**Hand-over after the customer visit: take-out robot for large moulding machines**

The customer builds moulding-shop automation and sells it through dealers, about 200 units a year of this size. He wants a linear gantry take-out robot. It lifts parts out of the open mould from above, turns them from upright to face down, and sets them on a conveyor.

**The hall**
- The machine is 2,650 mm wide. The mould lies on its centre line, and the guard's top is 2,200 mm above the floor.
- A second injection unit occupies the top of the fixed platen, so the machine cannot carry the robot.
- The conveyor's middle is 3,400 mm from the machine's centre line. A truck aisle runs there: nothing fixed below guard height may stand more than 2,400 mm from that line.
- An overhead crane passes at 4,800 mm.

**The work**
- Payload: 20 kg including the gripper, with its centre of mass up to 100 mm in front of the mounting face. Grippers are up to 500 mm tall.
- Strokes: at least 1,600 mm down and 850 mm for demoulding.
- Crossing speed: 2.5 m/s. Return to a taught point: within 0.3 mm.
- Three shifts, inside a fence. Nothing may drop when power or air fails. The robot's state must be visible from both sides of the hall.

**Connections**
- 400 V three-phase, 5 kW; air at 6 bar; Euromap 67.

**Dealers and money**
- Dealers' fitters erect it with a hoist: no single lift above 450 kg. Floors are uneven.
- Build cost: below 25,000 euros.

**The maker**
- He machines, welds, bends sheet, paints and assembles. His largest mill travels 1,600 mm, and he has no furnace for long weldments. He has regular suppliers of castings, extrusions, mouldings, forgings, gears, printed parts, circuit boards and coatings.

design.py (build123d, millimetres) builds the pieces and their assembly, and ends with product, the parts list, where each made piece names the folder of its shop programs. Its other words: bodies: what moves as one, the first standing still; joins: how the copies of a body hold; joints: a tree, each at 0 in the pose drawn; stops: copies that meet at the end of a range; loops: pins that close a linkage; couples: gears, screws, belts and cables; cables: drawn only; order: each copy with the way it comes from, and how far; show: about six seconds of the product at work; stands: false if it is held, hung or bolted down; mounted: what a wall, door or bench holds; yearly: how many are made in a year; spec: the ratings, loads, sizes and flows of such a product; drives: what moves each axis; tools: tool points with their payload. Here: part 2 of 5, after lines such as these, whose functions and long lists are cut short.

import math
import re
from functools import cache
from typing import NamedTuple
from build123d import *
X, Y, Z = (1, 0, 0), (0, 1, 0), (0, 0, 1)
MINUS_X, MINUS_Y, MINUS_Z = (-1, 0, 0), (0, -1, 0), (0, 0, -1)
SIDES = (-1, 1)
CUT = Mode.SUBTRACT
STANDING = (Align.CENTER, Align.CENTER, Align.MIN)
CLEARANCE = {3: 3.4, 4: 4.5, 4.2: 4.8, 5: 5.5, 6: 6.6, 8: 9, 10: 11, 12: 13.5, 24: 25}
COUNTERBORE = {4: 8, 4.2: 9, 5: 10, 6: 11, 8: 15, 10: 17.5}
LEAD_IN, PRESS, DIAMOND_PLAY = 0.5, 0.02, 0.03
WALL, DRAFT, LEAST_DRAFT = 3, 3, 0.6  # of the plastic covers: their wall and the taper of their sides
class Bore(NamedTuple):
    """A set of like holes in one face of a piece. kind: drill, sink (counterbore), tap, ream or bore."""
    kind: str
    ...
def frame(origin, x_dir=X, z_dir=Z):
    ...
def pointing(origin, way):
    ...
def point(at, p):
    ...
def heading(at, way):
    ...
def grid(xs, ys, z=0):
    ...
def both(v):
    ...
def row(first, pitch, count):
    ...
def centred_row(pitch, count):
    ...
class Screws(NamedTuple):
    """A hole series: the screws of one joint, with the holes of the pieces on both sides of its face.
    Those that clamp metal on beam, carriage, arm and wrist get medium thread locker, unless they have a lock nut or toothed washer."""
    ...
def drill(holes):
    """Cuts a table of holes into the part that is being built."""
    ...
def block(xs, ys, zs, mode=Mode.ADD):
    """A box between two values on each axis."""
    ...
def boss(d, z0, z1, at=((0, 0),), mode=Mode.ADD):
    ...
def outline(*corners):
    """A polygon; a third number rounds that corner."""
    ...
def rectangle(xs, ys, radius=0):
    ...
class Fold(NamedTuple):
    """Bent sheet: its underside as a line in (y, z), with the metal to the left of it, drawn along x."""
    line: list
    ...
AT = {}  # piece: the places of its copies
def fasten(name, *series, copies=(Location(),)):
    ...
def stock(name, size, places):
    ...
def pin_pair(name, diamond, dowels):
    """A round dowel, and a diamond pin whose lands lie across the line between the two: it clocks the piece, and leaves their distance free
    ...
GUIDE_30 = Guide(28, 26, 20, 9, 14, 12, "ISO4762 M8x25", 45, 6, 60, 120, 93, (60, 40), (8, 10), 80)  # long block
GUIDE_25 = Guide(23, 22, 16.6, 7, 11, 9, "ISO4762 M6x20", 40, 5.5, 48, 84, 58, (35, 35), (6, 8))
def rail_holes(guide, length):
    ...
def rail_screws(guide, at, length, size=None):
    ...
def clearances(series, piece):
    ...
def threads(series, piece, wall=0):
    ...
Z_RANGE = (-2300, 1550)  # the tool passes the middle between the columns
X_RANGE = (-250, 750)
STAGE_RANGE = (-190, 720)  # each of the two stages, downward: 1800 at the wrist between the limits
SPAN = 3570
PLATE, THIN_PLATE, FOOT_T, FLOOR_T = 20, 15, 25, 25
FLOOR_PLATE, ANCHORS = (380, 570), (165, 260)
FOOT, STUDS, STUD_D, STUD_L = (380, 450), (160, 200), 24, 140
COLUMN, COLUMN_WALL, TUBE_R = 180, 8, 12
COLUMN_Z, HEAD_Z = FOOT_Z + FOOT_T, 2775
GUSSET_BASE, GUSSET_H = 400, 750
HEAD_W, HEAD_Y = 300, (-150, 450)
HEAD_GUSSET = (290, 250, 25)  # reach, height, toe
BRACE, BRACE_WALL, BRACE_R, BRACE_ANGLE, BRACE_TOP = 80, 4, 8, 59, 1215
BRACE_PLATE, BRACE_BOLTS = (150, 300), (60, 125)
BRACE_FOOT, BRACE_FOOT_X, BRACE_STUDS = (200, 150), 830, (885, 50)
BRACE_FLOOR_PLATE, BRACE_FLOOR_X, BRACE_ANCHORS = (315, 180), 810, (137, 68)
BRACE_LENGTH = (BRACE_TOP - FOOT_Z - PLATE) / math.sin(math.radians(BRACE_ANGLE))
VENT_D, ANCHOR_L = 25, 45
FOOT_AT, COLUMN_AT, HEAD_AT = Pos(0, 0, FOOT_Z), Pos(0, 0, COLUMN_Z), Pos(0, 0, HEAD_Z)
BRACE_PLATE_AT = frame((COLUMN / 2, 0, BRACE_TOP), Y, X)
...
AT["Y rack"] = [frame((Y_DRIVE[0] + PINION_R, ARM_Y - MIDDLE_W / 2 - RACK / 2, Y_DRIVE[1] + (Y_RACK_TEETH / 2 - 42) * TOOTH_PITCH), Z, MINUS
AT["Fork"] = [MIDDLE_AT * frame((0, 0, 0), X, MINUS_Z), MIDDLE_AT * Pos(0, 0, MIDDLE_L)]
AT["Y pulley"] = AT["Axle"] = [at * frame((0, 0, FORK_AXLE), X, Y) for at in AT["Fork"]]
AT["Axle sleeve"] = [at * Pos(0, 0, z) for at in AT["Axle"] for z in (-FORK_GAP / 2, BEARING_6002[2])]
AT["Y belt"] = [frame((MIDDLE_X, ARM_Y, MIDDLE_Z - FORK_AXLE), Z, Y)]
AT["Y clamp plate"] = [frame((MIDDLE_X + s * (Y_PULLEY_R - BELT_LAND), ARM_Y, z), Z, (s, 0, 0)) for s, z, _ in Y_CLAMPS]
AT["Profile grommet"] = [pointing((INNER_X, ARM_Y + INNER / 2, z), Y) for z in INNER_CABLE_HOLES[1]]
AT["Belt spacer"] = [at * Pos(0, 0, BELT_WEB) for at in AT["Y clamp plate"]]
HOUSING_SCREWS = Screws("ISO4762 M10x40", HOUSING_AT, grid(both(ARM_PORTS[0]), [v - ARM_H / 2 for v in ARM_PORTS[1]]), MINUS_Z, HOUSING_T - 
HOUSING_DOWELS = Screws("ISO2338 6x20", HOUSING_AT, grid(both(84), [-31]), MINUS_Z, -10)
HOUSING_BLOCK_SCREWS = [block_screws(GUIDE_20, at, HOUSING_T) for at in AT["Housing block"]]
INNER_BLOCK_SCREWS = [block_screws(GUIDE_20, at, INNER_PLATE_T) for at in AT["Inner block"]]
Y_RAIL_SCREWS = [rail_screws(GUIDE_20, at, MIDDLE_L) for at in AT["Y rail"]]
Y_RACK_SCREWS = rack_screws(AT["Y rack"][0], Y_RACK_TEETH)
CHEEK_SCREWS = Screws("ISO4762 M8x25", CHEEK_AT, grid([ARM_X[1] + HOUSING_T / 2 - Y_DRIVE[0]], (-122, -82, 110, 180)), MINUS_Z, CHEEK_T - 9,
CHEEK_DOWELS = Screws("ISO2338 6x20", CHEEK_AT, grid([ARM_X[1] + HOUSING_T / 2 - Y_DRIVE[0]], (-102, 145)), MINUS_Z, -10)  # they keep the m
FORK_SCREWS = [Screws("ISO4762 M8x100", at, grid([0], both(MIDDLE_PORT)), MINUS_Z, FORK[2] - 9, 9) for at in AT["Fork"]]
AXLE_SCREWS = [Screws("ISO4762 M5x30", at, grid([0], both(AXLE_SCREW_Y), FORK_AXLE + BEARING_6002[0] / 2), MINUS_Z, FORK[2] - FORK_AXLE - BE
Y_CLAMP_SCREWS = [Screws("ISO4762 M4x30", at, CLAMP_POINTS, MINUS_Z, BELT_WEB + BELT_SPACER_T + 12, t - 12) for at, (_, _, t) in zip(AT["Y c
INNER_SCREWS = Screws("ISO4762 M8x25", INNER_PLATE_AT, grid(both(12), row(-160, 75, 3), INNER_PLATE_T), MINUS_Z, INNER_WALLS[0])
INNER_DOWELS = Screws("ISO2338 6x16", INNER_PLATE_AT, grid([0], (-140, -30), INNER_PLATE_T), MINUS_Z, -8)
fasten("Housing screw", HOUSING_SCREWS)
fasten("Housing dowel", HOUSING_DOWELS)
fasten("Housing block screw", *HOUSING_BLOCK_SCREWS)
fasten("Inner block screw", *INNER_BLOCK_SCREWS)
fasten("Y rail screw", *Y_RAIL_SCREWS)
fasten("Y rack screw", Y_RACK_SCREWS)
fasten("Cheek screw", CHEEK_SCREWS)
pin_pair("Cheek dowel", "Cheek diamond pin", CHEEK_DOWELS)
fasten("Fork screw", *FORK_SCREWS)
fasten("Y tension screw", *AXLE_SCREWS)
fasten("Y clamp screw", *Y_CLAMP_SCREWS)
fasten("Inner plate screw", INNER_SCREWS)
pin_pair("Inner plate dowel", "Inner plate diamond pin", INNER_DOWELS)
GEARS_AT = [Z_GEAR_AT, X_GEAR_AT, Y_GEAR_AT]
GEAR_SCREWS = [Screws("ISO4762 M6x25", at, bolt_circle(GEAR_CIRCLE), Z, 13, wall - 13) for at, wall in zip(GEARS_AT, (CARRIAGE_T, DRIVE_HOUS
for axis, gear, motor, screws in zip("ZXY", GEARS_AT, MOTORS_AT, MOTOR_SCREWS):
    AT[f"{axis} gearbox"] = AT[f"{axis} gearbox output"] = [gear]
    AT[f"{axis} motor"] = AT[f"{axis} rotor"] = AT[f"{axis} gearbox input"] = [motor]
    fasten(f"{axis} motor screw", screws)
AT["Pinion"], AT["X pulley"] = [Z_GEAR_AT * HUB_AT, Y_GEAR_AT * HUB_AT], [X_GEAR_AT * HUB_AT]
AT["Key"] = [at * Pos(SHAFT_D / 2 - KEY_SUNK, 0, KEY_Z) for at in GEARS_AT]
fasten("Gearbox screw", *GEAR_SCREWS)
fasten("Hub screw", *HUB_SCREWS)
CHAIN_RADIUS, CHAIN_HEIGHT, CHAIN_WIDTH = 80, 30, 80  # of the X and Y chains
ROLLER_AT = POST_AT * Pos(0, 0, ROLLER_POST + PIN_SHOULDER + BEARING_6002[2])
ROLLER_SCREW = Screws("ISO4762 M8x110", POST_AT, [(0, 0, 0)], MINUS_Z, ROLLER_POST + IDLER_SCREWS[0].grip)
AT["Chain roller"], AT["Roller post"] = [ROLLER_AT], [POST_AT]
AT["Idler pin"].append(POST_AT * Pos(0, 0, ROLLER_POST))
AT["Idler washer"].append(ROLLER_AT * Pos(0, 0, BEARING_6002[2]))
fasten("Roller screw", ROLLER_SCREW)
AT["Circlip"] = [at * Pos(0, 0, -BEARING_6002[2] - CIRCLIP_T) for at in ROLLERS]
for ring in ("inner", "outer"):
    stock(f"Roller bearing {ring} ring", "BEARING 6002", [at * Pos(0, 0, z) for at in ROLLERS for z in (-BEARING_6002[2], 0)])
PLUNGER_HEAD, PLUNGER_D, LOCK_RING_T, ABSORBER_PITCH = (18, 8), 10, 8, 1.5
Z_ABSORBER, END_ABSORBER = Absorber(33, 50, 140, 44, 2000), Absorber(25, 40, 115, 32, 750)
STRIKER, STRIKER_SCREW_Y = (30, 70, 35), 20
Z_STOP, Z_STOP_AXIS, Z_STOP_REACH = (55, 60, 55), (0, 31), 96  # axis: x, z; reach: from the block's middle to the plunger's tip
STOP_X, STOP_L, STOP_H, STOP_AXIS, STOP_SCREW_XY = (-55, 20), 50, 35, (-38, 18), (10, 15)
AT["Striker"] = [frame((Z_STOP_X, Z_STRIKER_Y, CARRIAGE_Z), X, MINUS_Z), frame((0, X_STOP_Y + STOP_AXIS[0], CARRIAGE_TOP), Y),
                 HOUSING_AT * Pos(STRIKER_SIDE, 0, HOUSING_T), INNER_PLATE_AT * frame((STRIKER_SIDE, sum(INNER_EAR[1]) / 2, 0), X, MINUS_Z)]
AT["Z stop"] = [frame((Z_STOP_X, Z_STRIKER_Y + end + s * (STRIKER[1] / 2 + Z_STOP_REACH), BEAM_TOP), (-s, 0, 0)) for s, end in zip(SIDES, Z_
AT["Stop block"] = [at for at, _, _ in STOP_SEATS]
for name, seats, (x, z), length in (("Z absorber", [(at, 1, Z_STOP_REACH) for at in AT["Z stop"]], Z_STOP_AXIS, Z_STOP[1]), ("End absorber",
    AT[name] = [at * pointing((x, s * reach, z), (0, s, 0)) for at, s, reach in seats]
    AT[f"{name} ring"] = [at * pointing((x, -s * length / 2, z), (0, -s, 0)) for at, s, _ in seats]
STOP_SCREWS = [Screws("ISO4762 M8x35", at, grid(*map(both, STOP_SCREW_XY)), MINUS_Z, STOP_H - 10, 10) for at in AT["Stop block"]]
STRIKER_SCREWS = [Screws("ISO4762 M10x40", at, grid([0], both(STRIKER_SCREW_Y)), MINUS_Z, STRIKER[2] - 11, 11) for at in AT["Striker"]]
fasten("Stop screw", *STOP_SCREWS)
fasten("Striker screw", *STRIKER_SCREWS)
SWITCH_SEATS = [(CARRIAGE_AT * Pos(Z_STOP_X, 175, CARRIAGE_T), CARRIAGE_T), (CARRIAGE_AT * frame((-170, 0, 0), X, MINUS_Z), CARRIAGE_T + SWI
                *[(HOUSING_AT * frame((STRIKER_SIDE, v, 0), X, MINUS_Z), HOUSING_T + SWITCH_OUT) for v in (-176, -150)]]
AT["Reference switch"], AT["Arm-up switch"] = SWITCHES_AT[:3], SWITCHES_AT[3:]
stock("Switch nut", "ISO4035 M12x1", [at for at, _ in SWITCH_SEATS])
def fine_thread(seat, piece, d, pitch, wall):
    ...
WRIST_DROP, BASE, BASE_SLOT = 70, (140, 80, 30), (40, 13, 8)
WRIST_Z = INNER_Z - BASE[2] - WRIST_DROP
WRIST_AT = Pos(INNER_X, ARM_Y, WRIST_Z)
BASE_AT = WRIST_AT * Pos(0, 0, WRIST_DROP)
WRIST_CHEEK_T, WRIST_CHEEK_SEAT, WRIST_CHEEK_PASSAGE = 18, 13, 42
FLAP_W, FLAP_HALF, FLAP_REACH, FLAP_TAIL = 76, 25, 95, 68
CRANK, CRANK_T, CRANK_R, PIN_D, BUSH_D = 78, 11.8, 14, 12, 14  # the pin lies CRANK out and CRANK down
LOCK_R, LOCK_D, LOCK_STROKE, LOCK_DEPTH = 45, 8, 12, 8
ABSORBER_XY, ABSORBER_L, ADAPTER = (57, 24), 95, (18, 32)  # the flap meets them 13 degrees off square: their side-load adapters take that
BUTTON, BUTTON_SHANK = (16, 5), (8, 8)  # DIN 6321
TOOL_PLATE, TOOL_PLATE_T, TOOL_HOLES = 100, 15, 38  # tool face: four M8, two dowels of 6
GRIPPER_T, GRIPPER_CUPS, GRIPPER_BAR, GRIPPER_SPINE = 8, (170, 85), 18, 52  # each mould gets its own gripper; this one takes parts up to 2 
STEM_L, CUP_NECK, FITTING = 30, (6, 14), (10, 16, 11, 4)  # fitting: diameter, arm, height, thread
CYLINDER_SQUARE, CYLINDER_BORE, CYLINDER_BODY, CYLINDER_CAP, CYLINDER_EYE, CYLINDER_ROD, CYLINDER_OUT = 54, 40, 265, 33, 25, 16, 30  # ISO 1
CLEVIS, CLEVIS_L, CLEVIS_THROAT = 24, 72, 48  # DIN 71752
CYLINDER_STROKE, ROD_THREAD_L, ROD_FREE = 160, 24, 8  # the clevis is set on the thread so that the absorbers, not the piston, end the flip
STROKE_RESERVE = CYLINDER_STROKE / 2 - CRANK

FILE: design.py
ROD_END = CYLINDER_EYE + CYLINDER_BODY + CYLINDER_OUT + CYLINDER_STROKE - STROKE_RESERVE
PIVOT_Z = WRIST_Z - CRANK + CLEVIS_L + ROD_FREE + ROD_END
PIVOT_BRACKET, PIVOT_EARS = (44, 80, 11), (30, 52, 16)  # ears: length, height, gap
PIVOT_PLATE_Y = (-PIVOT_EARS[0] / 2, PIVOT_BRACKET[1] - PIVOT_EARS[0] / 2)  # it ends 10 above the cylinder's cap

FLAP_AT = WRIST_AT * frame((0, 0, 0), X, MINUS_Y)
TOOL_AT = WRIST_AT * frame((-FLAP_REACH, 0, 0), MINUS_Y, MINUS_X)
GRIPPER_AT = TOOL_AT * Pos(0, 0, TOOL_PLATE_T)
CYLINDER_AT = Pos(INNER_X + CRANK, ARM_Y, PIVOT_Z)
PIVOT_AT = frame((INNER_X + INNER / 2, ARM_Y, PIVOT_Z), Y, X)
CRANK_PIN_AT = WRIST_AT * Pos(CRANK, 0, -CRANK)
AT["Wrist base"], AT["Flap"], AT["Wrist shaft"], AT["Tool plate"], AT["Gripper frame"] = [BASE_AT], [FLAP_AT], [FLAP_AT], [TOOL_AT], [GRIPPER_AT]
AT["Wrist cheek"] = [WRIST_AT * frame((0, s * BASE[1] / 2, 0), (-s, 0, 0), (0, s, 0)) for s in SIDES]
WRIST_BEARING_Z = WRIST_CHEEK_T - WRIST_CHEEK_SEAT
WRIST_STACK = BASE[1] / 2 + WRIST_BEARING_Z + BEARING_6005[2]
WRIST_SPACER_L = BASE[1] / 2 + WRIST_BEARING_Z - FLAP_W / 2
for ring in ("inner", "outer"):
    stock(f"Wrist bearing {ring} ring", "BEARING 6005", [at * Pos(0, 0, WRIST_BEARING_Z) for at in AT["Wrist cheek"]])
AT["Wrist spacer"] = [at * Pos(0, 0, WRIST_BEARING_Z - WRIST_SPACER_L) for at in AT["Wrist cheek"]]
SHAFT_ENDS = [at * HUB_AT * frame((0, 0, 0), X, MINUS_Z) for at in GEARS_AT] + [FLAP_AT * frame((0, 0, -WRIST_STACK), X, MINUS_Z)]
AT["End washer"] = SHAFT_ENDS
END_SCREWS = [Screws("ISO4762 M8x20", at, [(0, 0, 0)], MINUS_Z, END_WASHER[1]) for at in SHAFT_ENDS]
LOCK_SEATS = [at * Pos(0, -LOCK_R, WRIST_CHEEK_T) for at in AT["Wrist cheek"]]
AT["Lock cylinder"] = AT["Lock bolt"] = LOCK_SEATS[:1]
AT["Flap switch"] = LOCK_SEATS[1:]
AT["Shock absorber"] = [WRIST_AT * Pos(x, ABSORBER_XY[1], FLAP_HALF + BUTTON[1]) for x in both(ABSORBER_XY[0])]
BUTTON_SEATS = [((-ABSORBER_XY[0], FLAP_HALF, -ABSORBER_XY[1]), Y), ((FLAP_HALF, -ABSORBER_XY[0], -ABSORBER_XY[1]), X)]
AT["Rest button"] = [FLAP_AT * pointing(*seat) for seat in BUTTON_SEATS]
stock("Absorber nut", "ISO4035 M14x1.5", [BASE_AT * Pos(x, ABSORBER_XY[1], BASE[2]) for x in both(ABSORBER_XY[0])])
AT["Cylinder bracket"], AT["Flip cylinder"], AT["Piston rod"] = [PIVOT_AT], [CYLINDER_AT], [CYLINDER_AT]
REED_SEATS = [CYLINDER_AT * frame((CYLINDER_SQUARE / 2 - 1.5, 0, -CYLINDER_EYE - z), Z, X) for z in (CYLINDER_CAP + 22, CYLINDER_BODY - CYLINDER_CAP - 22)]
AT["Upper reed switch"], AT["Lower reed switch"] = REED_SEATS[:1], REED_SEATS[1:]
AT["Pivot screw"] = [CYLINDER_AT * frame((0, -PIVOT_BRACKET[0] / 2, 0), X, MINUS_Y)]
AT["Rod clevis"] = [CRANK_PIN_AT]
stock("Rod nut", "ISO4035 M12x1.25", [CRANK_PIN_AT * Pos(0, 0, CLEVIS_L)])
AT["Clevis pin"] = AT["Crank bush"] = [CRANK_PIN_AT * frame((0, 0, 0), X, MINUS_Y)]
CLIP_GROOVE = (9, 1.15)  # DIN 6799
stock("Pin clip", "DIN6799 9", [AT["Clevis pin"][0] * Pos(0, 0, -CLEVIS / 2 - 0.05 - CLIP_GROOVE[1])])
AT["Cup stem"] = AT["Suction cup"] = [GRIPPER_AT * Pos(p) for p in grid(*map(both, GRIPPER_CUPS), GRIPPER_T)]
FITTINGS_AT = [at * frame((0, 0, -STEM_L), Y, MINUS_Z) for at in AT["Cup stem"]]
AT["Cup tee"], AT["Cup elbow"] = FITTINGS_AT[1:], FITTINGS_AT[:1]
stock("Cup nut", "ISO4035 M12", [GRIPPER_AT * frame(p, X, MINUS_Z) for p in grid(*map(both, GRIPPER_CUPS))])
BASE_SCREWS = Screws("ISO4762 M8x40", BASE_AT, grid(both(INNER_PORT), both(INNER_PORT), BASE[2]), Z, BASE[2] - 9, 9)
WRIST_CHEEK_SCREWS = [Screws("ISO4762 M8x25", at, grid(both(12), [WRIST_DROP + BASE[2] / 2]), MINUS_Z, WRIST_CHEEK_T - 9, 9) for at in AT["Wrist cheek"]]
WRIST_CHEEK_DOWELS = [Screws("ISO2338 6x16", at, grid(both(42), [WRIST_DROP + BASE[2] / 2]), MINUS_Z, -8) for at in AT["Wrist cheek"]]
TOOL_PLATE_SCREWS = Screws("ISO4762 M8x20", TOOL_AT, grid(both(22), both(13)), MINUS_Z, TOOL_PLATE_T - 9, 9)
GRIPPER_SCREWS = Screws("ISO4762 M8x20", GRIPPER_AT, grid(both(TOOL_HOLES), both(TOOL_HOLES)), MINUS_Z, GRIPPER_T)
GRIPPER_DOWELS = Screws("ISO2338 6x16", GRIPPER_AT, [(0, -TOOL_HOLES, 0), (15, TOOL_HOLES, 0)], MINUS_Z, -8)  # one is offset, so that a gripper fits one way only
TOOL_PLATE_DOWELS = Screws("ISO2338 6x16", TOOL_AT, grid([0], both(16)), MINUS_Z, -8)
BASE_DOWELS = Screws("ISO2338 5x16", BASE_AT, [(s * (INNER - INNER_WALLS[0]) / 2, s * 14, BASE[2]) for s in SIDES], MINUS_Z, -8)
PIVOT_SCREWS = Screws("ISO4762 M6x12", PIVOT_AT, grid(both(13), (28, 54)), MINUS_Z, PIVOT_BRACKET[2] - 6.5, 6.5)
fasten("End screw", *END_SCREWS)
fasten("Base screw", BASE_SCREWS)
fasten("Wrist cheek screw", *WRIST_CHEEK_SCREWS)
fasten("Wrist cheek dowel", *WRIST_CHEEK_DOWELS)
fasten("Tool plate screw", TOOL_PLATE_SCREWS)
fasten("Gripper screw", GRIPPER_SCREWS)
pin_pair("Gripper dowel", "Gripper diamond pin", GRIPPER_DOWELS)
fasten("Tool plate dowel", TOOL_PLATE_DOWELS)
pin_pair("Base dowel", "Base diamond pin", BASE_DOWELS)
fasten("Cylinder bracket screw", PIVOT_SCREWS)


# ---------------------------------------------------------------- energy chains
class Chain(NamedTuple):
    """An energy chain about the middle of its bend: the runs lie toward -x, the fixed one at -y."""
    width: float
    height: float
    radius: float
    links: int  # in the half turn
    tails: tuple  # drawn with the bend: of the fixed run, and of the moving one
    at: Location
    travel: tuple
    base_side: int  # of the moving end: 1 outside the loop, -1 inside
    bodies: tuple
    screw: str = "ISO7380 M5x16"

    def face(self, side):
        return -(self.tails[side > 0] + 20 + abs(self.travel[side > 0]) / 2)

    def end(self, side):
        base = self.base_side if side > 0 else -1
        return self.at * frame((self.face(side), side * self.radius + base * self.height / 2, 0), X, (0, -base, 0))

    def screws(self, side):
        return Screws(self.screw, self.end(side), grid([-CHAIN_END_L / 2], both(self.width / 2 - 20)), MINUS_Z, CHAIN_BASE)


CHAIN_END_L, CHAIN_BASE, CHAIN_SIDE, CHAIN_PLAY = 60, 4, 6, 2
TRAY_T, TRAY_H, TRAY_Z, TRAY_START = 2.5, 47, 2890, 3000
TRAY_L, TRAY_LENGTHS, TRAY_GAP, TRAY_FLANGE = 1599, 2, 1, 75
SHEET_T, VALVE_PLATE_T = 3, 5
X_TRAY_H, X_TRAY_Z, X_TRAY_X, X_TRAY_SLOT = 40, CARRIAGE_TOP - 33, (-740, -45), ((-207, -143), 27)
X_TRAY_LIP, X_TRAY_STEP = 15, (-330, -280)  # beyond the carriage its sides fall to low lips; the chain carries itself past the tray's end
Z_CHAIN_X, X_CHAIN_Y = -195, ARM_Y + CARRIAGE_BACK + 45
Z_CHAIN = Chain(100, 40, 125, 7, (168, 168), frame((Z_CHAIN_X, 5403, TRAY_Z + TRAY_T + 145), Y, X), Z_RANGE, -1, ("frame", "Z chain bend", "carriage"))
X_CHAIN = Chain(CHAIN_WIDTH, CHAIN_HEIGHT, CHAIN_RADIUS, 5, (200, 100), frame((-880, X_CHAIN_Y, X_TRAY_Z + SHEET_T + 95), MINUS_X, Y), X_RANGE[::-1], 1, ("carriage", "X chain bend", "arm"))
Y_CHAIN = Chain(CHAIN_WIDTH, CHAIN_HEIGHT, CHAIN_RADIUS, 5, (95, 95), ROLLER_AT, [2 * s for s in STAGE_RANGE[::-1]], -1, ("arm", "Y chain bend", "inner stage"), "ISO7380 M5x12")
CHAINS = dict(Z=Z_CHAIN, X=X_CHAIN, Y=Y_CHAIN)
for axis, chain in CHAINS.items():
    AT[f"{axis} chain bend"], AT[f"{axis} chain end"] = [chain.at], [chain.end(s) for s in SIDES]
    fasten(f"{axis} chain screw", *[chain.screws(s) for s in SIDES])
stock("Chain nut", "ISO10511 M5", Z_CHAIN.screws(-1).nuts(TRAY_T) + X_CHAIN.screws(-1).nuts(SHEET_T) + Z_CHAIN.screws(1).nuts(SHEET_T) + X_CHAIN.screws(1).nuts(VALVE_PLATE_T))


def channel(chain, thickness, height):
    half = chain.width / 2 + CHAIN_PLAY + thickness
    return Fold([(-half, height), (-half, 0), (half, 0), (half, height)], thickness, thickness)


# The Z tray hangs on the beam's side by its own inner wall, which leans out to it from the chain's edge.
TRAY_REACH, TRAY_HALF = -BEAM_W / 2 - Z_CHAIN_X, Z_CHAIN.width / 2 + CHAIN_PLAY + TRAY_T
Z_TRAY = Fold([(-TRAY_REACH, TRAY_FLANGE), (-TRAY_REACH, TRAY_REACH - TRAY_HALF + 1), (1 - TRAY_HALF, 0), (TRAY_HALF, 0), (TRAY_HALF, TRAY_H)], TRAY_T, TRAY_T)
X_TRAY, X_TRAY_AT = channel(X_CHAIN, SHEET_T, X_TRAY_H), Pos(0, X_CHAIN_Y, X_TRAY_Z)
CHAIN_BRACKET, CHAIN_BRACKET_W = Fold([(0, 97), (0, 0), (112, 0)], SHEET_T, SHEET_T), 120
CHAIN_BRACKET_AT = frame((Z_CHAIN_X, X_CHAIN_Y + X_TRAY.line[-1][0], Z_CHAIN.end(1).position.Z), MINUS_X, MINUS_Z)
AT["Z tray"] = [frame((Z_CHAIN_X, y, TRAY_Z), Y) for y in row(TRAY_START, TRAY_L + TRAY_GAP, TRAY_LENGTHS)]
AT["X tray"], AT["Chain bracket"] = [X_TRAY_AT], [CHAIN_BRACKET_AT]
TRAY_SCREWS = [Screws("ISO4762 M6x12", at, grid(row(100, 375, 4), [-TRAY_REACH], TRAY_FLANGE - 15), MINUS_Y, TRAY_T) for at in AT["Z tray"]]
X_TRAY_SCREWS = Screws("ISO4762 M6x16", CARRIAGE_AT, grid(row(-195, 45, 4), [CARRIAGE_BACK], CARRIAGE_T / 2), MINUS_Y, SHEET_T)
X_TRAY_ACCESS = 12
fasten("Tray screw", *TRAY_SCREWS)
fasten("X tray screw", X_TRAY_SCREWS)

# Two corrugated conduits, one for power and air and one for signals, rise from the cabinet, run along the beam's lower edge and loop back into the tray.
CONDUIT_D, CONDUIT_PITCH, CONDUIT_X, CONDUIT_Z = 32, 34, -185, 2810
LOOP_Y, LOOP_R, LOOP_TILT = 2400, 100, 28
CLIP_W, CLIP_RIM, CLIP_FOOT = 24, 5, 8
CLIP_BORES = [-BEAM_W / 2 - CONDUIT_X + v for v in both(CONDUIT_PITCH / 2)]
AT["Conduit clip"] = [frame((-BEAM_W / 2, y, CONDUIT_Z), Z, MINUS_X) for y in SIDE_HOLES[0][-2:]]
CLIP_SCREWS = [Screws("ISO4762 M8x20", at, [(SIDE_HOLES[1] - CONDUIT_Z, 0, 0)], MINUS_Z, CLIP_FOOT) for at in AT["Conduit clip"]]
fasten("Clip screw", *CLIP_SCREWS)


# ---------------------------------------------------------------- valves and bus card under the hood; cabinet
class Unit(NamedTuple):
    """A bought device on a plate: its body, with a screw tab at each end along x."""
    size: tuple
    places: list

    def screws(self):
        return [Screws("ISO4762 M4x8", at, grid(both(self.size[0] / 2 + 9), [0]), MINUS_Z, TAB_T) for at in self.places]


TAB_T = 4
VALVE_PLATE_AT = ARM_AT * Pos(0, 0, ARM_H)
VALVE_PLATE_OUTLINE = [(-730, -70, 8), (-90, -70, 8), (-90, 70, 8), (-570, 70, 8), (-570, CARRIAGE_BACK + 90, 8), (-640, CARRIAGE_BACK + 90, 8), (-640, 70, 8), (-730, 70, 8)]
VALVE_PLATE_SCREWS = Screws("ISO7380 M5x12", VALVE_PLATE_AT, grid((-718, -520, -102), both(58)), MINUS_Z, VALVE_PLATE_T)
VALVE_TOP = VALVE_PLATE_AT * Pos(0, 0, VALVE_PLATE_T)
BUS_CARD, BUS_CARD_HOLES = (140, 90), (65, 40)
CARD_SOCKETS = {"bus": (70, 22), "valves": (70, -15), "ejector": (20, -45), "reference": (-15, 45), "wrist": (25, 45)}
BUS_CARD_AT = VALVE_TOP * Pos(-625, -5, BOARD_SPACER)
CARD_SCREWS = Screws("ISO4762 M3x10", BUS_CARD_AT, grid(*map(both, BUS_CARD_HOLES), -BOARD_SPACER), MINUS_Z, BOARD_SPACER + BOARD_T)
VALVES = {"Valve island": Unit((120, 90, 55), [VALVE_TOP * Pos(-410, -15, 0)]), "Vacuum ejector": Unit((110, 40, 55), [VALVE_TOP * Pos(-210, -15, 0)])}
SENSOR_BOX = Unit((70, 30, 20), [frame((INNER_X, ARM_Y + INNER / 2, INNER_Z + 110), Z, Y)])
AT["Sensor box"] = SENSOR_BOX.places
fasten("Sensor box screw", *SENSOR_BOX.screws())
AT["Valve plate"], AT["Bus card"], AT["Card spacer"] = [VALVE_PLATE_AT], [BUS_CARD_AT], CARD_SCREWS.heads(0)
fasten("Valve plate screw", VALVE_PLATE_SCREWS)
fasten("Card screw", CARD_SCREWS)
fasten("Valve screw", *[s for unit in VALVES.values() for s in unit.screws()])

# Cabinet: x upward, y along the beam, z out from the far column.
CABINET, CABINET_D, CABINET_T, CABINET_LIP, CABINET_Z, GASKET_T, PANEL, PANEL_T = 600, 260, 2, 25, 1850, 4.5, 546, 5
LID_GAP, LID_SPACER_D = 3, 8  # the spacers leave the foam two thirds of its thickness
CABINET_AT = frame((-COLUMN / 2, SPAN, CABINET_Z), Z, MINUS_X)
HALF = CABINET / 2
SHELL = Fold([(CABINET_LIP - HALF, CABINET_D), (-HALF, CABINET_D), (-HALF, 0), (HALF, 0), (HALF, CABINET_D), (HALF - CABINET_LIP, CABINET_D)], CABINET_T, CABINET_T)
ROOF = Fold([(0, 0), (CABINET_D, 0), (CABINET_D, CABINET_LIP + CABINET_T)], CABINET_T, CABINET_T)
ROOF_AT, FLOOR_AT = CABINET_AT * frame((HALF + CABINET_T, 0, 0), MINUS_Y, MINUS_X), CABINET_AT * frame((-HALF - CABINET_T, 0, 0), Y, X)
PANEL_AT, GASKET_AT, LID_AT = (CABINET_AT * Pos(0, 0, z) for z in (CABINET_T, CABINET_D, CABINET_D + LID_GAP))
CABINET_BOLTS = Screws("ISO4017 M8x16", CABINET_AT, grid(both(255), both(55)), MINUS_Z, CABINET_T + PANEL_T)
LID_PITCH, LID_EDGE = 180, HALF - 14
LID_SCREWS = [Screws("ISO7380 M5x12", GASKET_AT, points, MINUS_Z, LID_GAP + CABINET_T)  # into shell, roof and floor
              for points in (grid(centred_row(LID_PITCH, 4), both(LID_EDGE)), grid([LID_EDGE], both(LID_PITCH / 2)), grid([-LID_EDGE], both(LID_PITCH / 2)))]


def on_panel(x, *ys):
    return [PANEL_AT * Pos(x, y, PANEL_T) for y in ys]


SWITCHGEAR = {"Servo module": Unit((220, 60, 180), on_panel(105, 215, 145, 75)), "Line module": Unit((220, 70, 180), on_panel(105, 0)),
              "Controller": Unit((160, 120, 100), on_panel(105, -110)), "Power supply": Unit((125, 55, 120), on_panel(105, -215)),
              "Breaker": Unit((90, 54, 70), on_panel(-150, 190)), "Contactor": Unit((80, 45, 90), on_panel(-150, 120, 65)),
              "Safety relay": Unit((100, 45, 115), on_panel(-150, 0)), "Terminal row": Unit((50, 160, 45), on_panel(-150, -140))}


class WallUnit(NamedTuple):
    """A bought device in a wall of the cabinet: its flange, the round hole or the cut-out behind it, its place and, if it has four screws, their spacing."""
    flange: tuple
    hole: float | tuple
    at: Location
    spacing: tuple = ()

    def screws(self):
        points = grid(*[both(v / 2) for v in self.spacing]) if self.spacing else grid(both(self.flange[0] / 2 - 7), [0])
        return Screws("ISO7380 M4x12", self.at, points, MINUS_Z, TAB_T)

    def cut_out(self, play=0):
        return rectangle(*[both(v / 2 - play) for v in self.hole], 2)


def on_side(side, x, z):
    return CABINET_AT * frame((x, side * HALF, z), X, (0, side, 0))


SIDE_UNITS = {"Main switch": WallUnit((80, 64), 40, on_side(1, -200, 190)), "Stop button": WallUnit((80, 64), 22.5, on_side(1, -80, 190)),
              "Exit filter": WallUnit((160, 150), 116, on_side(1, 170, 130)), "Filter fan": WallUnit((160, 150), 116, on_side(-1, -170, 150)),
              "Air regulator": WallUnit((130, 50), 12, on_side(1, -140, 60)), "Dump valve": WallUnit((110, 50), 12, on_side(1, 0, 60))}
# Bulkhead housings of heavy-duty connectors: size 6 B for the supply, 32 A for Euromap 67 (Han 50 D), 10 B for the pendant.
FLOOR_UNITS = {name: WallUnit(flange, hole, FLOOR_AT * frame((y, 170, 0), X, MINUS_Z), spacing) for name, flange, hole, spacing, y in (
    ("Supply socket", (80, 43), (48, 35), (70, 32), 190), ("Machine socket", (102, 56), (74, 48), (92, 42), -190), ("Pendant socket", (93, 43), (60, 35), (83, 32), 0))}
ROOF_UNITS = {"Cable entry": WallUnit((120, 84), 66, ROOF_AT * frame((65, 150, 0), X, MINUS_Z))}
WALL_UNITS = SIDE_UNITS | FLOOR_UNITS | ROOF_UNITS
PENDANT = (270, 210, 50)
# Two cradles on the far column: the pendant stands in one, and its 8 m lead, which reaches outside the fence, hangs in the other.
CRADLE, CRADLE_W, CRADLE_Z = Fold([(0, 150), (0, 0), (64, 0), (64, 33)], SHEET_T, SHEET_T), 120, (1290, 1230)
AT["Cradle"] = [Pos(0, SPAN + COLUMN / 2, CRADLE_Z[0]), frame((COLUMN / 2, SPAN, CRADLE_Z[1]), MINUS_Y)]
PENDANT_AT = AT["Cradle"][0] * frame((0, (CRADLE.line[-1][0] - PENDANT[2]) / 2, SHEET_T + PENDANT[1] / 2), MINUS_X, Y)
# The cables in the entry's grommet: diameter, and place in x and y.
ENTRY_HOLES = {"Z power": (10, -13, -13), "Z feedback": (7, 13, -13), "X power": (10, -13, 0), "X feedback": (7, 13, 0), "Y power": (10, -13, 13), "Y feedback": (7, 13, 13),
               "bus": (7, 0, -13), "Z reference": (5, 0, 0), "X reference": (5, 0, 9), "arm up": (5, -24, 0), "near light": (5, -6, 23), "far light": (5, 6, 23),
               "column": (4, 25, 5), "beam": (4, 25, -5), "carriage": (4, 5, -25), "arm": (4, -5, -25)}
ENTRY_SPAN = (-5, 16)
AT["Entry grommet"] = [Pos(ROOF_UNITS["Cable entry"].at.position)]
AT["Cabinet shell"], AT["Cabinet roof"], AT["Cabinet floor"], AT["Pendant"] = [CABINET_AT], [ROOF_AT], [FLOOR_AT], [PENDANT_AT]
AT["Mounting plate"], AT["Gasket"], AT["Cabinet lid"] = [PANEL_AT], [GASKET_AT], [LID_AT]
AT.update({name: unit.places for name, unit in (VALVES | SWITCHGEAR).items()} | {name: [unit.at] for name, unit in WALL_UNITS.items()})
fasten("Cabinet bolt", CABINET_BOLTS)
fasten("Lid screw", LID_SCREWS[0], LID_SCREWS[2])
# At the top the lid hangs on two studs, which keep it when its screws are out; it is lifted off by its handle.
HANDLE, HANDLE_AT = (160, 45, 12), LID_AT * frame((120, 0, CABINET_T), Y)  # between its screws, height, bar
HANDLE_SCREWS = Screws("ISO7380 M5x12", HANDLE_AT, grid(both(HANDLE[0] / 2), [0]), Z, CABINET_T)
AT["Lid handle"] = [HANDLE_AT]
stock("Lid stud", "ROD M5x30", LID_SCREWS[1].heads(22))
stock("Lid nut", "ISO10511 M5", LID_SCREWS[1].heads())
fasten("Handle screw", HANDLE_SCREWS)
CLINCH_HOLE, CLINCH_SHANK, CLINCH_COLLAR, CLINCH_BARREL, CLINCH_THREAD = 6.4, 1.4, (8.7, 2), (6.6, 9), 7  # collar and barrel: diameter, height
AT["Clinch nut"] = [at for screws in LID_SCREWS for at in screws.nuts(CABINET_T)]
AT["Lid spacer"] = [at for screws in LID_SCREWS for at in screws.heads(0)]
fasten("Switchgear screw", *[s for unit in SWITCHGEAR.values() for s in unit.screws()])
fasten("Wall screw", *[unit.screws() for unit in WALL_UNITS.values()])
stock("Wall nut", "ISO10511 M4", [at for unit in WALL_UNITS.values() for at in unit.screws().nuts(CABINET_T)])

# ---------------------------------------------------------------- earth points: a toothed washer and a ring terminal each, whose wire leaves along x
EARTH_RING, EARTH_WASHER_T, EARTH_LUG_T, EARTH_BARREL, EARTH_STUD = (5.3, 10), 0.6, 0.8, (5, 9, 15), (12, 1, 12)  # barrel: diameter, from, to; stud: flange, its thickness, length
EARTH_STACK = EARTH_WASHER_T + EARTH_LUG_T
AT["Earth stud"] = [CABINET_AT * frame((-40, CABINET_T - HALF, 180), MINUS_Z, Y), LID_AT * frame((-60, -240, 0), Y, MINUS_Z), PANEL_AT * frame((-55, -190, PANEL_T), Y)]
EARTH_POINTS = {**{name: at * Pos(0, 0, EARTH_STUD[1]) for name, at in zip(("shell", "lid", "plate"), AT["Earth stud"])},
                "column": frame((-COLUMN / 2, SPAN, 2400), MINUS_Z, MINUS_X), "beam": frame((-BEAM_W / 2, 3760, 2860), MINUS_Z, MINUS_X),
                "carriage": CARRIAGE_AT * frame((-195, 160, CARRIAGE_T), MINUS_X), "arm": ARM_AT * Pos(-800, 40, ARM_H)}
EARTH_SCREWS = {name: Screws("ISO4762 M5x8", EARTH_POINTS[name], [(0, 0, 0)], MINUS_Z, EARTH_STACK) for name in ("column", "beam", "carriage", "arm")}
AT["Earth washer"] = list(EARTH_POINTS.values())
AT["Earth lug"] = [at * Pos(0, 0, EARTH_WASHER_T) for at in AT["Earth washer"]]
stock("Earth nut", "ISO10511 M5", [at * Pos(0, 0, EARTH_STACK) for at in AT["Earth washer"][:3]])
fasten("Earth screw", *EARTH_SCREWS.values())


# ================================================================ the holes that are drilled, reamed or tapped, in each piece's own coordinates
def down(kind, d, depth, points, top=None, through=True):
    """Holes from the top face of a plate."""
    return [Bore(kind, d, depth, MINUS_Z, raised(points, depth if top is None else top), through)]


def gearbox_seat(screws, piece, thickness):
    to = piece.inverse() * screws.at
    where = heading(to, MINUS_Z), [point(to, (0, 0, 0))]
    return [Bore("sink", GEAR_PASSAGE, thickness, *where), Bore("bore", GEAR_PILOT, 4, *where, False), *screws.clearance(piece)]

HERE, CENTRE = Location(), [(0, 0, 0)]
HOLES = {
    "floor_plate": down("tap", STUD_D, FLOOR_T, COLUMN_STUD_XY) + down("drill", 14, FLOOR_T, COLUMN_ANCHOR_XY),
    "column_foot": down("drill", CLEARANCE[STUD_D], FOOT_T, COLUMN_STUD_XY) + down("drill", VENT_D, FOOT_T, CENTRE),
    "column": BRACE_SCREWS.threads(COLUMN_AT, COLUMN_WALL) + threads([CABINET_BOLTS, EARTH_SCREWS["column"]], AT["Column"][1], COLUMN_WALL),
    "head_plate": HEAD_BOLTS.clearance(HEAD_AT, back=PLATE),
    "brace_plate": BRACE_SCREWS.clearance(BRACE_PLATE_AT),
    "brace_foot": down("drill", CLEARANCE[STUD_D], PLATE, raised(BRACE_STUD_XY, 0, -BRACE_FOOT_X)) + down("drill", 10, PLATE, [(-30, 0, 0)]),
    "brace_floor_plate": down("tap", STUD_D, FLOOR_T, raised(BRACE_STUD_XY, 0, -BRACE_FLOOR_X)) + down("drill", 14, FLOOR_T, BRACE_ANCHOR_XY),
    "beam_pad": HEAD_BOLTS.threads(PAD_AT, THIN_PLATE),
    "z_stop": [Bore("tap", Z_ABSORBER.d, Z_STOP[1], MINUS_Y, [(Z_STOP_AXIS[0], Z_STOP[1] / 2, Z_STOP_AXIS[1])], True, ABSORBER_PITCH)],
    "beam": threads([*TRAY_SCREWS, EARTH_SCREWS["beam"]], BEAM_AT, BEAM_WALL)
    + [Bore("drill", LIFTING_HOLE[0], BEAM_WALL, (-s, 0, 0), [(s * BEAM_W / 2, LIFTING_HOLE[1] - BEAM_START, LIFTING_HOLE[2] - BEAM_MID)]) for s in SIDES]
    + [Bore("tap", 12, BEAM_WALL, Z, grid(both(SPARE_HOLES[0]), [y - BEAM_START for y in SPARE_HOLES[1]], -BEAM_H / 2)),
       Bore("tap", 8, BEAM_WALL, X, grid([-BEAM_W / 2], [y - BEAM_START for y in SIDE_HOLES[0]], SIDE_HOLES[1] - BEAM_MID)),
       Bore("drill", BEAM_CABLE_HOLE[0], BEAM_WALL, X, [(-BEAM_W / 2, BEAM_CABLE_HOLE[1] - BEAM_START, BEAM_CABLE_HOLE[2] - BEAM_MID)])],
    "rack_strip": rack_screws(AT["Z rack"][0], Z_RACK_TEETH // RACK_STRIPS).threads(Pos(Z_RACK_X, Z_RACK_MID, BEAM_TOP)),
    "rail_strip": rail_screws(GUIDE_30, frame((0, 0, RAIL_SEAT), Y), RAIL_STRIP_L).threads(HERE, RAIL_SEAT),
    "end_plate": threads([CAP_SCREWS, LED_SCREWS], END_PLATE_AT, END_PLATE_T) + down("drill", CAP_CABLE_HOLE[0], END_PLATE_T, CAP_CABLE_HOLE[1:]),
    "stop_block": STOP_SCREWS[0].clearance(AT["Stop block"][0]) + [Bore("tap", END_ABSORBER.d, STOP_L, MINUS_Y, [(STOP_AXIS[0], STOP_L / 2, STOP_AXIS[1])], True, ABSORBER_PITCH)],
    "striker": STRIKER_SCREWS[0].clearance(AT["Striker"][0]),
    "carriage_plate": clearances(Z_BLOCK_SCREWS + X_BLOCK_SCREWS, CARRIAGE_AT) + gearbox_seat(GEAR_SCREWS[0], CARRIAGE_AT, CARRIAGE_T)
    + down("sink", END_WASHER[0] + 6, CARRIAGE_T, [(X_DRIVE[0], X_DRIVE[1] - ARM_Y, 0)])
    + down("bore", PIN_COLLAR, PIN_SUNK, [point(CARRIAGE_AT.inverse() * at, (0, 0, 0)) for at in AT["Idler"]], CARRIAGE_T, False)
    + threads(IDLER_SCREWS, CARRIAGE_AT, CARRIAGE_T - PIN_SUNK) + threads([DRIVE_HOUSING_SCREWS, CAGE_SCREWS, EARTH_SCREWS["carriage"], *STRIKER_SCREWS[:2]], CARRIAGE_AT, CARRIAGE_T)
    + DRIVE_HOUSING_DOWELS.reamed(CARRIAGE_AT, 1) + X_TRAY_SCREWS.threads(CARRIAGE_AT)
    + [h for seat, _ in SWITCH_SEATS[:2] for h in fine_thread(seat, CARRIAGE_AT, 12, 1, CARRIAGE_T)],
    "x_drive_housing": DRIVE_HOUSING_SCREWS.clearance(DRIVE_HOUSING_AT) + DRIVE_HOUSING_DOWELS.reamed(DRIVE_HOUSING_AT, -1)
    + gearbox_seat(GEAR_SCREWS[1], DRIVE_HOUSING_AT, DRIVE_HOUSING_H - DRIVE_ROOM[1]),
    "x_profile": threads(STOP_SCREWS[:2], ARM_AT, ARM_FLOOR) + threads([*BRACKET_SCREWS, LUG_SCREWS], ARM_AT) + threads([*HOOD_STUDS, VALVE_PLATE_SCREWS, EARTH_SCREWS["arm"]], ARM_AT, ARM_SKIN)
    + HOUSING_SCREWS.threads(ARM_AT) + HOUSING_DOWELS.reamed(ARM_AT, 1, 0),
    "slot_bar": down("tap", 6, SLOT_BAR[1], rail_holes(GUIDE_25, X_RAIL_L)),
    "belt_bracket": X_CLAMP_SCREWS[1].clearance(AT["Belt bracket"][1], BRACKET_LEG) + TENSION_SCREW.threads(AT["Belt bracket"][1]),
    "tension_lug": LUG_SCREWS.clearance(LUG_AT) + TENSION_SCREW.clearance(LUG_AT, LUG_L),
    "nose": [h for screws in NOSE_SCREWS for h in screws.passage(NOSE_AT, NOSE_GRIP + 1)],
    "valve_plate": threads([CARD_SCREWS, *[s for unit in VALVES.values() for s in unit.screws()]], VALVE_PLATE_AT, VALVE_PLATE_T),
    "y_housing": clearances([HOUSING_SCREWS, *HOUSING_BLOCK_SCREWS], HOUSING_AT) + Y_CLAMP_SCREWS[0].clearance(HOUSING_AT, HOUSING_T)
    + HOUSING_DOWELS.reamed(HOUSING_AT, -1) + CHEEK_SCREWS.threads(HOUSING_AT) + Y_CHAIN.screws(-1).threads(HOUSING_AT, HOUSING_EAR[2])
    + CHEEK_DOWELS.reamed(HOUSING_AT, 1, 0) + STRIKER_SCREWS[2].threads(HOUSING_AT, HOUSING_T) + [h for seat, _ in SWITCH_SEATS[2:] for h in fine_thread(seat, HOUSING_AT, 12, 1, HOUSING_T)],
    "gear_cheek": CHEEK_SCREWS.clearance(CHEEK_AT) + CHEEK_DOWELS.reamed(CHEEK_AT, -1) + gearbox_seat(GEAR_SCREWS[2], CHEEK_AT, CHEEK_T),
    "middle_profile": threads([*Y_RAIL_SCREWS, Y_RACK_SCREWS], MIDDLE_AT, MIDDLE_WALL) + threads([*STOP_SCREWS[2:], ROLLER_SCREW], MIDDLE_AT, MIDDLE_WALL + MIDDLE_LAND[1])
    + threads(FORK_SCREWS, MIDDLE_AT),
    "fork": clearances([FORK_SCREWS[1], AXLE_SCREWS[1]], AT["Fork"][1]),
    "axle": AXLE_SCREWS[1].threads(AT["Axle"][1], BEARING_6002[0]),
    "belt_spacer": down("drill", CLEARANCE[4], BELT_SPACER_T + BELT_WEB, CLAMP_POINTS, BELT_SPACER_T),
    "inner_plate": clearances(INNER_BLOCK_SCREWS, INNER_PLATE_AT) + threads([INNER_SCREWS, STRIKER_SCREWS[3]], INNER_PLATE_AT, INNER_PLATE_T) + INNER_DOWELS.reamed(INNER_PLATE_AT, 1) + Y_CHAIN.screws(1).threads(INNER_PLATE_AT)
    + [h for screws in Y_CLAMP_SCREWS[1:] for h in screws.clearance(INNER_PLATE_AT, INNER_PLATE_T)],
    "inner_profile": PIVOT_SCREWS.threads(INNER_AT, INNER_WALLS[0]) + BASE_SCREWS.threads(INNER_AT) + BASE_DOWELS.reamed(INNER_AT, -1, 0) + threads(SENSOR_BOX.screws(), INNER_AT, INNER_WALLS[1])
    + [Bore("drill", CLEARANCE[8], INNER_WALLS[0], X, INNER_SCREWS.seen(INNER_AT)[1]), Bore("drill", INNER_ACCESS, INNER_WALLS[0] + 2, *INNER_SCREWS.seen(INNER_AT, INNER)),
       Bore("ream", INNER_DOWELS.d + PRESS, INNER_WALLS[0], X, INNER_DOWELS.seen(INNER_AT)[1])]
    + [Bore("drill", INNER_CABLE_HOLES[0], INNER_WALLS[1], MINUS_Y, [(0, INNER / 2, z - INNER_Z) for z in INNER_CABLE_HOLES[1]])],
    "wrist_base": BASE_SCREWS.clearance(BASE_AT) + BASE_DOWELS.reamed(BASE_AT, 1) + threads(WRIST_CHEEK_SCREWS, BASE_AT) + [h for d in WRIST_CHEEK_DOWELS for h in d.reamed(BASE_AT, 1, 0)]
    + [Bore("tap", 14, BASE[2], MINUS_Z, grid(both(ABSORBER_XY[0]), ABSORBER_XY[1:], BASE[2]), True, 1.5)],
    "wrist_cheek": WRIST_CHEEK_SCREWS[0].clearance(AT["Wrist cheek"][0]) + WRIST_CHEEK_DOWELS[0].reamed(AT["Wrist cheek"][0], -1)
    + down("sink", WRIST_CHEEK_PASSAGE, WRIST_CHEEK_T, CENTRE) + down("bore", BEARING_6005[1] - PRESS, WRIST_CHEEK_SEAT, CENTRE, WRIST_CHEEK_T, False)
    + fine_thread(LOCK_SEATS[0], AT["Wrist cheek"][0], 16, 1.5, WRIST_CHEEK_T),

    "flap": down("ream", BEARING_6005[0], FLAP_W, CENTRE, FLAP_W / 2) + down("ream", BUSH_D - PRESS, CRANK_T, [(CRANK, -CRANK, 0)], CRANK_T / 2)
    + down("drill", LOCK_D + 0.2, LOCK_DEPTH + 2, [(0, -LOCK_R, 0), (-LOCK_R, 0, 0)], FLAP_W / 2, False) + TOOL_PLATE_SCREWS.threads(FLAP_AT) + TOOL_PLATE_DOWELS.reamed(FLAP_AT, 1, 0)
    + [Bore("ream", BUTTON_SHANK[0] - PRESS, BUTTON_SHANK[1] + 1, tuple(-v for v in way), [p], False) for p, way in BUTTON_SEATS],
    "tool_plate": TOOL_PLATE_SCREWS.clearance(TOOL_AT) + GRIPPER_SCREWS.threads(TOOL_AT, TOOL_PLATE_T) + GRIPPER_DOWELS.reamed(TOOL_AT, 1) + TOOL_PLATE_DOWELS.reamed(TOOL_AT, -1),
    "gripper_frame": down("ream", 6 + PRESS, GRIPPER_T, GRIPPER_DOWELS.points),
    "cylinder_bracket": PIVOT_SCREWS.clearance(PIVOT_AT) + [
        Bore("ream", PIN_D, (PIVOT_BRACKET[0] - PIVOT_EARS[2]) / 2, X, [(-PIVOT_BRACKET[0] / 2, 0, CRANK - INNER / 2)]),
        Bore("tap", 10, (PIVOT_BRACKET[0] - PIVOT_EARS[2]) / 2, MINUS_X, [(PIVOT_BRACKET[0] / 2, 0, CRANK - INNER / 2)])],
    "mounting_plate": threads([s for unit in SWITCHGEAR.values() for s in unit.screws()], PANEL_AT, PANEL_T),
}


# ================================================================ supports
def make_floor_plate():
    with BuildPart() as plate:
        Box(*FLOOR_PLATE, FLOOR_T, align=STANDING)
        drill(HOLES["floor_plate"])
    return plate.part


def make_column_foot():
    with BuildPart() as foot:
        Box(*FOOT, FOOT_T, align=STANDING)
        drill(HOLES["column_foot"])
    return foot.part


def make_column():
    with BuildPart() as column:
        with BuildSketch():
            RectangleRounded(COLUMN, COLUMN, TUBE_R)
            RectangleRounded(COLUMN - 2 * COLUMN_WALL, COLUMN - 2 * COLUMN_WALL, TUBE_R - COLUMN_WALL, mode=CUT)
        extrude(amount=HEAD_Z - COLUMN_Z)
        drill(HOLES["column"])
    return column.part


def make_gusset():
    with BuildPart() as gusset:
        extrude(outline((-GUSSET_BASE / 2, 0), (GUSSET_BASE / 2, 0), (COLUMN / 2, GUSSET_H), (-COLUMN / 2, GUSSET_H)), PLATE)
    return gusset.part


def make_head_plate():
    with BuildPart() as plate:
        extrude(rectangle(both(HEAD_W / 2), HEAD_Y), PLATE)
        drill(HOLES["head_plate"])
    return plate.part


def make_head_gusset():
    reach, height, toe = HEAD_GUSSET
    with BuildPart() as gusset:
        extrude(outline((0, 0), (reach, 0), (reach, toe), (toe, height), (0, height)), THIN_PLATE)
    return gusset.part


def make_brace():
    top, bottom = (BRACE * math.tan(math.radians(a)) for a in (BRACE_ANGLE, 90 - BRACE_ANGLE))
    with BuildPart() as brace:
        with BuildSketch(Plane.YZ.offset(-top)):
            RectangleRounded(BRACE, BRACE, BRACE_R)
            RectangleRounded(BRACE - 2 * BRACE_WALL, BRACE - 2 * BRACE_WALL, BRACE_R - BRACE_WALL, mode=CUT)
        extrude(amount=BRACE_LENGTH + top + bottom)
        mitres = outline((top, -BRACE), (BRACE_LENGTH - bottom, -BRACE), (BRACE_LENGTH + bottom, BRACE), (-top, BRACE))
        extrude(Plane.XZ * mitres, BRACE, both=True, mode=Mode.INTERSECT)
    return brace.part


def make_brace_plate():
    with BuildPart() as plate:
        Box(*BRACE_PLATE, THIN_PLATE, align=STANDING)
        drill(HOLES["brace_plate"])
    return plate.part


def make_brace_foot():
    with BuildPart() as foot:
        Box(*BRACE_FOOT, PLATE, align=STANDING)
        drill(HOLES["brace_foot"])
    return foot.part


def make_brace_floor_plate():
    with BuildPart() as plate:
        Box(*BRACE_FLOOR_PLATE, FLOOR_T, align=STANDING)
        drill(HOLES["brace_floor_plate"])
    return plate.part


# ================================================================ beam
def make_beam():
    with BuildPart() as beam:
        with BuildSketch(Plane.XZ):
            RectangleRounded(BEAM_W, BEAM_H, TUBE_R)
            RectangleRounded(BEAM_W - 2 * BEAM_WALL, BEAM_H - 2 * BEAM_WALL, TUBE_R - BEAM_WALL, mode=CUT)
        extrude(amount=-BEAM_L)
        drill(HOLES["beam"])
    return beam.part


def make_beam_pad():
    with BuildPart() as pad:
        extrude(rectangle(both(BEAM_W / 2), PAD_Y), THIN_PLATE)
        drill(HOLES["beam_pad"])
    return pad.part


def strip(xs, length, seat, shoulder, holes):
    """A bar whose seat is milled from one of its edges up to the shoulder."""
    with BuildPart() as bar:
        block(xs, both(length / 2), (0, seat + SEAT_STOCK))
        block((shoulder, xs[shoulder < 0]), both(length / 2), (seat, seat + SEAT_STOCK), CUT)
        drill(holes)
    return bar.part


def make_rack_strip():
    return strip(RACK_STRIP_X, RACK_STRIP_L, RACK_SEAT, RACK - MODULE, HOLES["rack_strip"])


def make_rail_strip():
    return strip(RAIL_STRIP_X, RAIL_STRIP_L, RAIL_SEAT, -GUIDE_30.rail_w / 2, HOLES["rail_strip"])


def make_end_plate():
    with BuildPart() as plate:
        with BuildSketch():
            RectangleRounded(BEAM_W, BEAM_H, TUBE_R)
        extrude(amount=END_PLATE_T)
        drill(HOLES["end_plate"])
    return plate.part


def band_outline(play=0):
    (x, y), (inner_x, inner_y), top = BAND_OUT, BAND_IN, BAND_TOP + play
    half = [(x, y, 12), (x, top - 14, 4), (x - 14, top), (inner_x - play, top), (inner_x - play, inner_y + play, 6)]
    return outline(*half, *[(-c[0], *c[1:]) for c in half[::-1]])


def make_light_band():
    with BuildPart() as band:
        extrude(band_outline(), BAND_T)
        boss(BAND_HOLE, 0, BAND_T, [p for p in CAP_SCREWS.points if p[1] < 0], CUT)
    return band.part


def drafted(sketch, depth, inset=0, angle=DRAFT):
    """A cover's form from its outline at the rim, or with an inset its hollow."""
    return extrude(offset(sketch, -inset, mode=Mode.PRIVATE) if inset else sketch, depth - math.copysign(inset, depth), taper=angle, mode=Mode.PRIVATE)


def cap_form(inset=0):
    w, h, (chin_x, chin_y), corner, (tab_w, tab_h, tab_depth) = BEAM_W / 2, BEAM_H / 2, CAP_CHIN, CAP_CORNER, CAP_TAB
    half = [(chin_x, chin_y, 7), (chin_x + 12, CAP_BOTTOM, 7), (w, CAP_BOTTOM, 7), (w, h - corner, 7), (w - corner, h, 7)]
    with BuildPart() as tab:
        add(drafted(rectangle(both(tab_w / 2), (h - tab_h, h + tab_h), 6), tab_depth, inset))
        fillet(tab.faces().sort_by(Axis.Z)[-1].edges(), 1.5 * WALL - inset - 0.2)
    with BuildPart() as form:
        add(drafted(outline(*half, *[(-c[0], *c[1:]) for c in half[::-1]]), CAP_DEPTH, inset))
        chamfer(form.faces().sort_by(Axis.Z)[-1].edges(), 1 if inset else 2.5)
        add(tab.part)
        top = form.faces().filter_by(lambda f: f.normal_at().Y > 0.99).sort_by(SortBy.AREA)[-1]
        fillet(top.edges().filter_by(lambda e: abs(e.center().X) < tab_w / 2 and 1 < e.center().Z < tab_depth + 0.1), WALL / 2 + inset / 2)
    return form.part


def cap_cones(d, z0, z1):
    """At each screw of the cap, widening toward its front."""
    with Locations(*raised(CAP_SCREWS.points, z0)):
        Cone(d / 2, d / 2 + (z1 - z0) * math.tan(math.radians(LEAST_DRAFT)), z1 - z0, align=STANDING)


def cap_wells():
    with BuildPart() as wells:
        cap_cones(COUNTERBORE[5], CAP_SCREWS.grip, CAP_DEPTH)
        cap_cones(CLEARANCE[5], 0, CAP_SCREWS.grip)
    return wells.part


def make_end_cap():
    with BuildPart() as cap:
        add(cap_form())
        add(cap_form(WALL), mode=CUT)
        add(drafted(rectangle(both(BAND_OUT[0]), (BAND_OUT[1] - 10, BAND_TOP + 1)), BAND_T), mode=CUT)  # the light band's room
        cap_cones(CAP_WELL, BAND_T, CAP_DEPTH - WALL)  # the lower two hold the band down
        cap_cones(CAP_POST, 0, BAND_T)
        add(cap_wells(), mode=CUT)
    return cap.part


def board(size, holes):
    with BuildPart() as card:
        Box(*size, BOARD_T, align=STANDING)
        boss(3.2, 0, BOARD_T, grid(*map(both, holes)), CUT)
    return card.part


def make_led_board():
    return board(LED_BOARD, LED_BOARD_HOLES)


def make_bus_card():
    return board(BUS_CARD, BUS_CARD_HOLES)


def make_z_stop():
    with BuildPart() as stop:
        Box(*Z_STOP, align=STANDING)
        drill(HOLES["z_stop"])
    return stop.part


def make_striker():
    with BuildPart() as striker:
        Box(*STRIKER, align=STANDING)
        drill(HOLES["striker"])
    return striker.part


def make_stop_block():
    with BuildPart() as stop:
        block(STOP_X, both(STOP_L / 2), (0, STOP_H))
        drill(HOLES["stop_block"])
    return stop.part


def make_z_tray():
    with BuildPart() as tray:
        extrude(Z_TRAY.section(), TRAY_L, dir=X)
        drill(Z_CHAIN.screws(-1).passage(AT["Z tray"][0], TRAY_T) + TRAY_SCREWS[0].clearance(AT["Z tray"][0]))
    return tray.part


# ================================================================ carriage
def make_carriage_plate():
    with BuildPart() as plate:
        extrude(outline(*CARRIAGE_OUTLINE), CARRIAGE_T)
        drill(HOLES["carriage_plate"])
    return plate.part


def drive_room():
    """The pulley's room in the X drive housing, open toward the arm."""
    r = DRIVE_ROOM[0]
    with BuildSketch() as room:
        Circle(r)
        Rectangle(2 * r, 2 * r, align=(Align.CENTER, Align.MIN))
    return room.sketch


def make_x_drive_housing():
    with BuildPart() as housing:
        extrude(rectangle(*DRIVE_HOUSING), DRIVE_HOUSING_H)
        extrude(drive_room(), DRIVE_ROOM[1], mode=CUT)
        drill(HOLES["x_drive_housing"])
    return housing.part
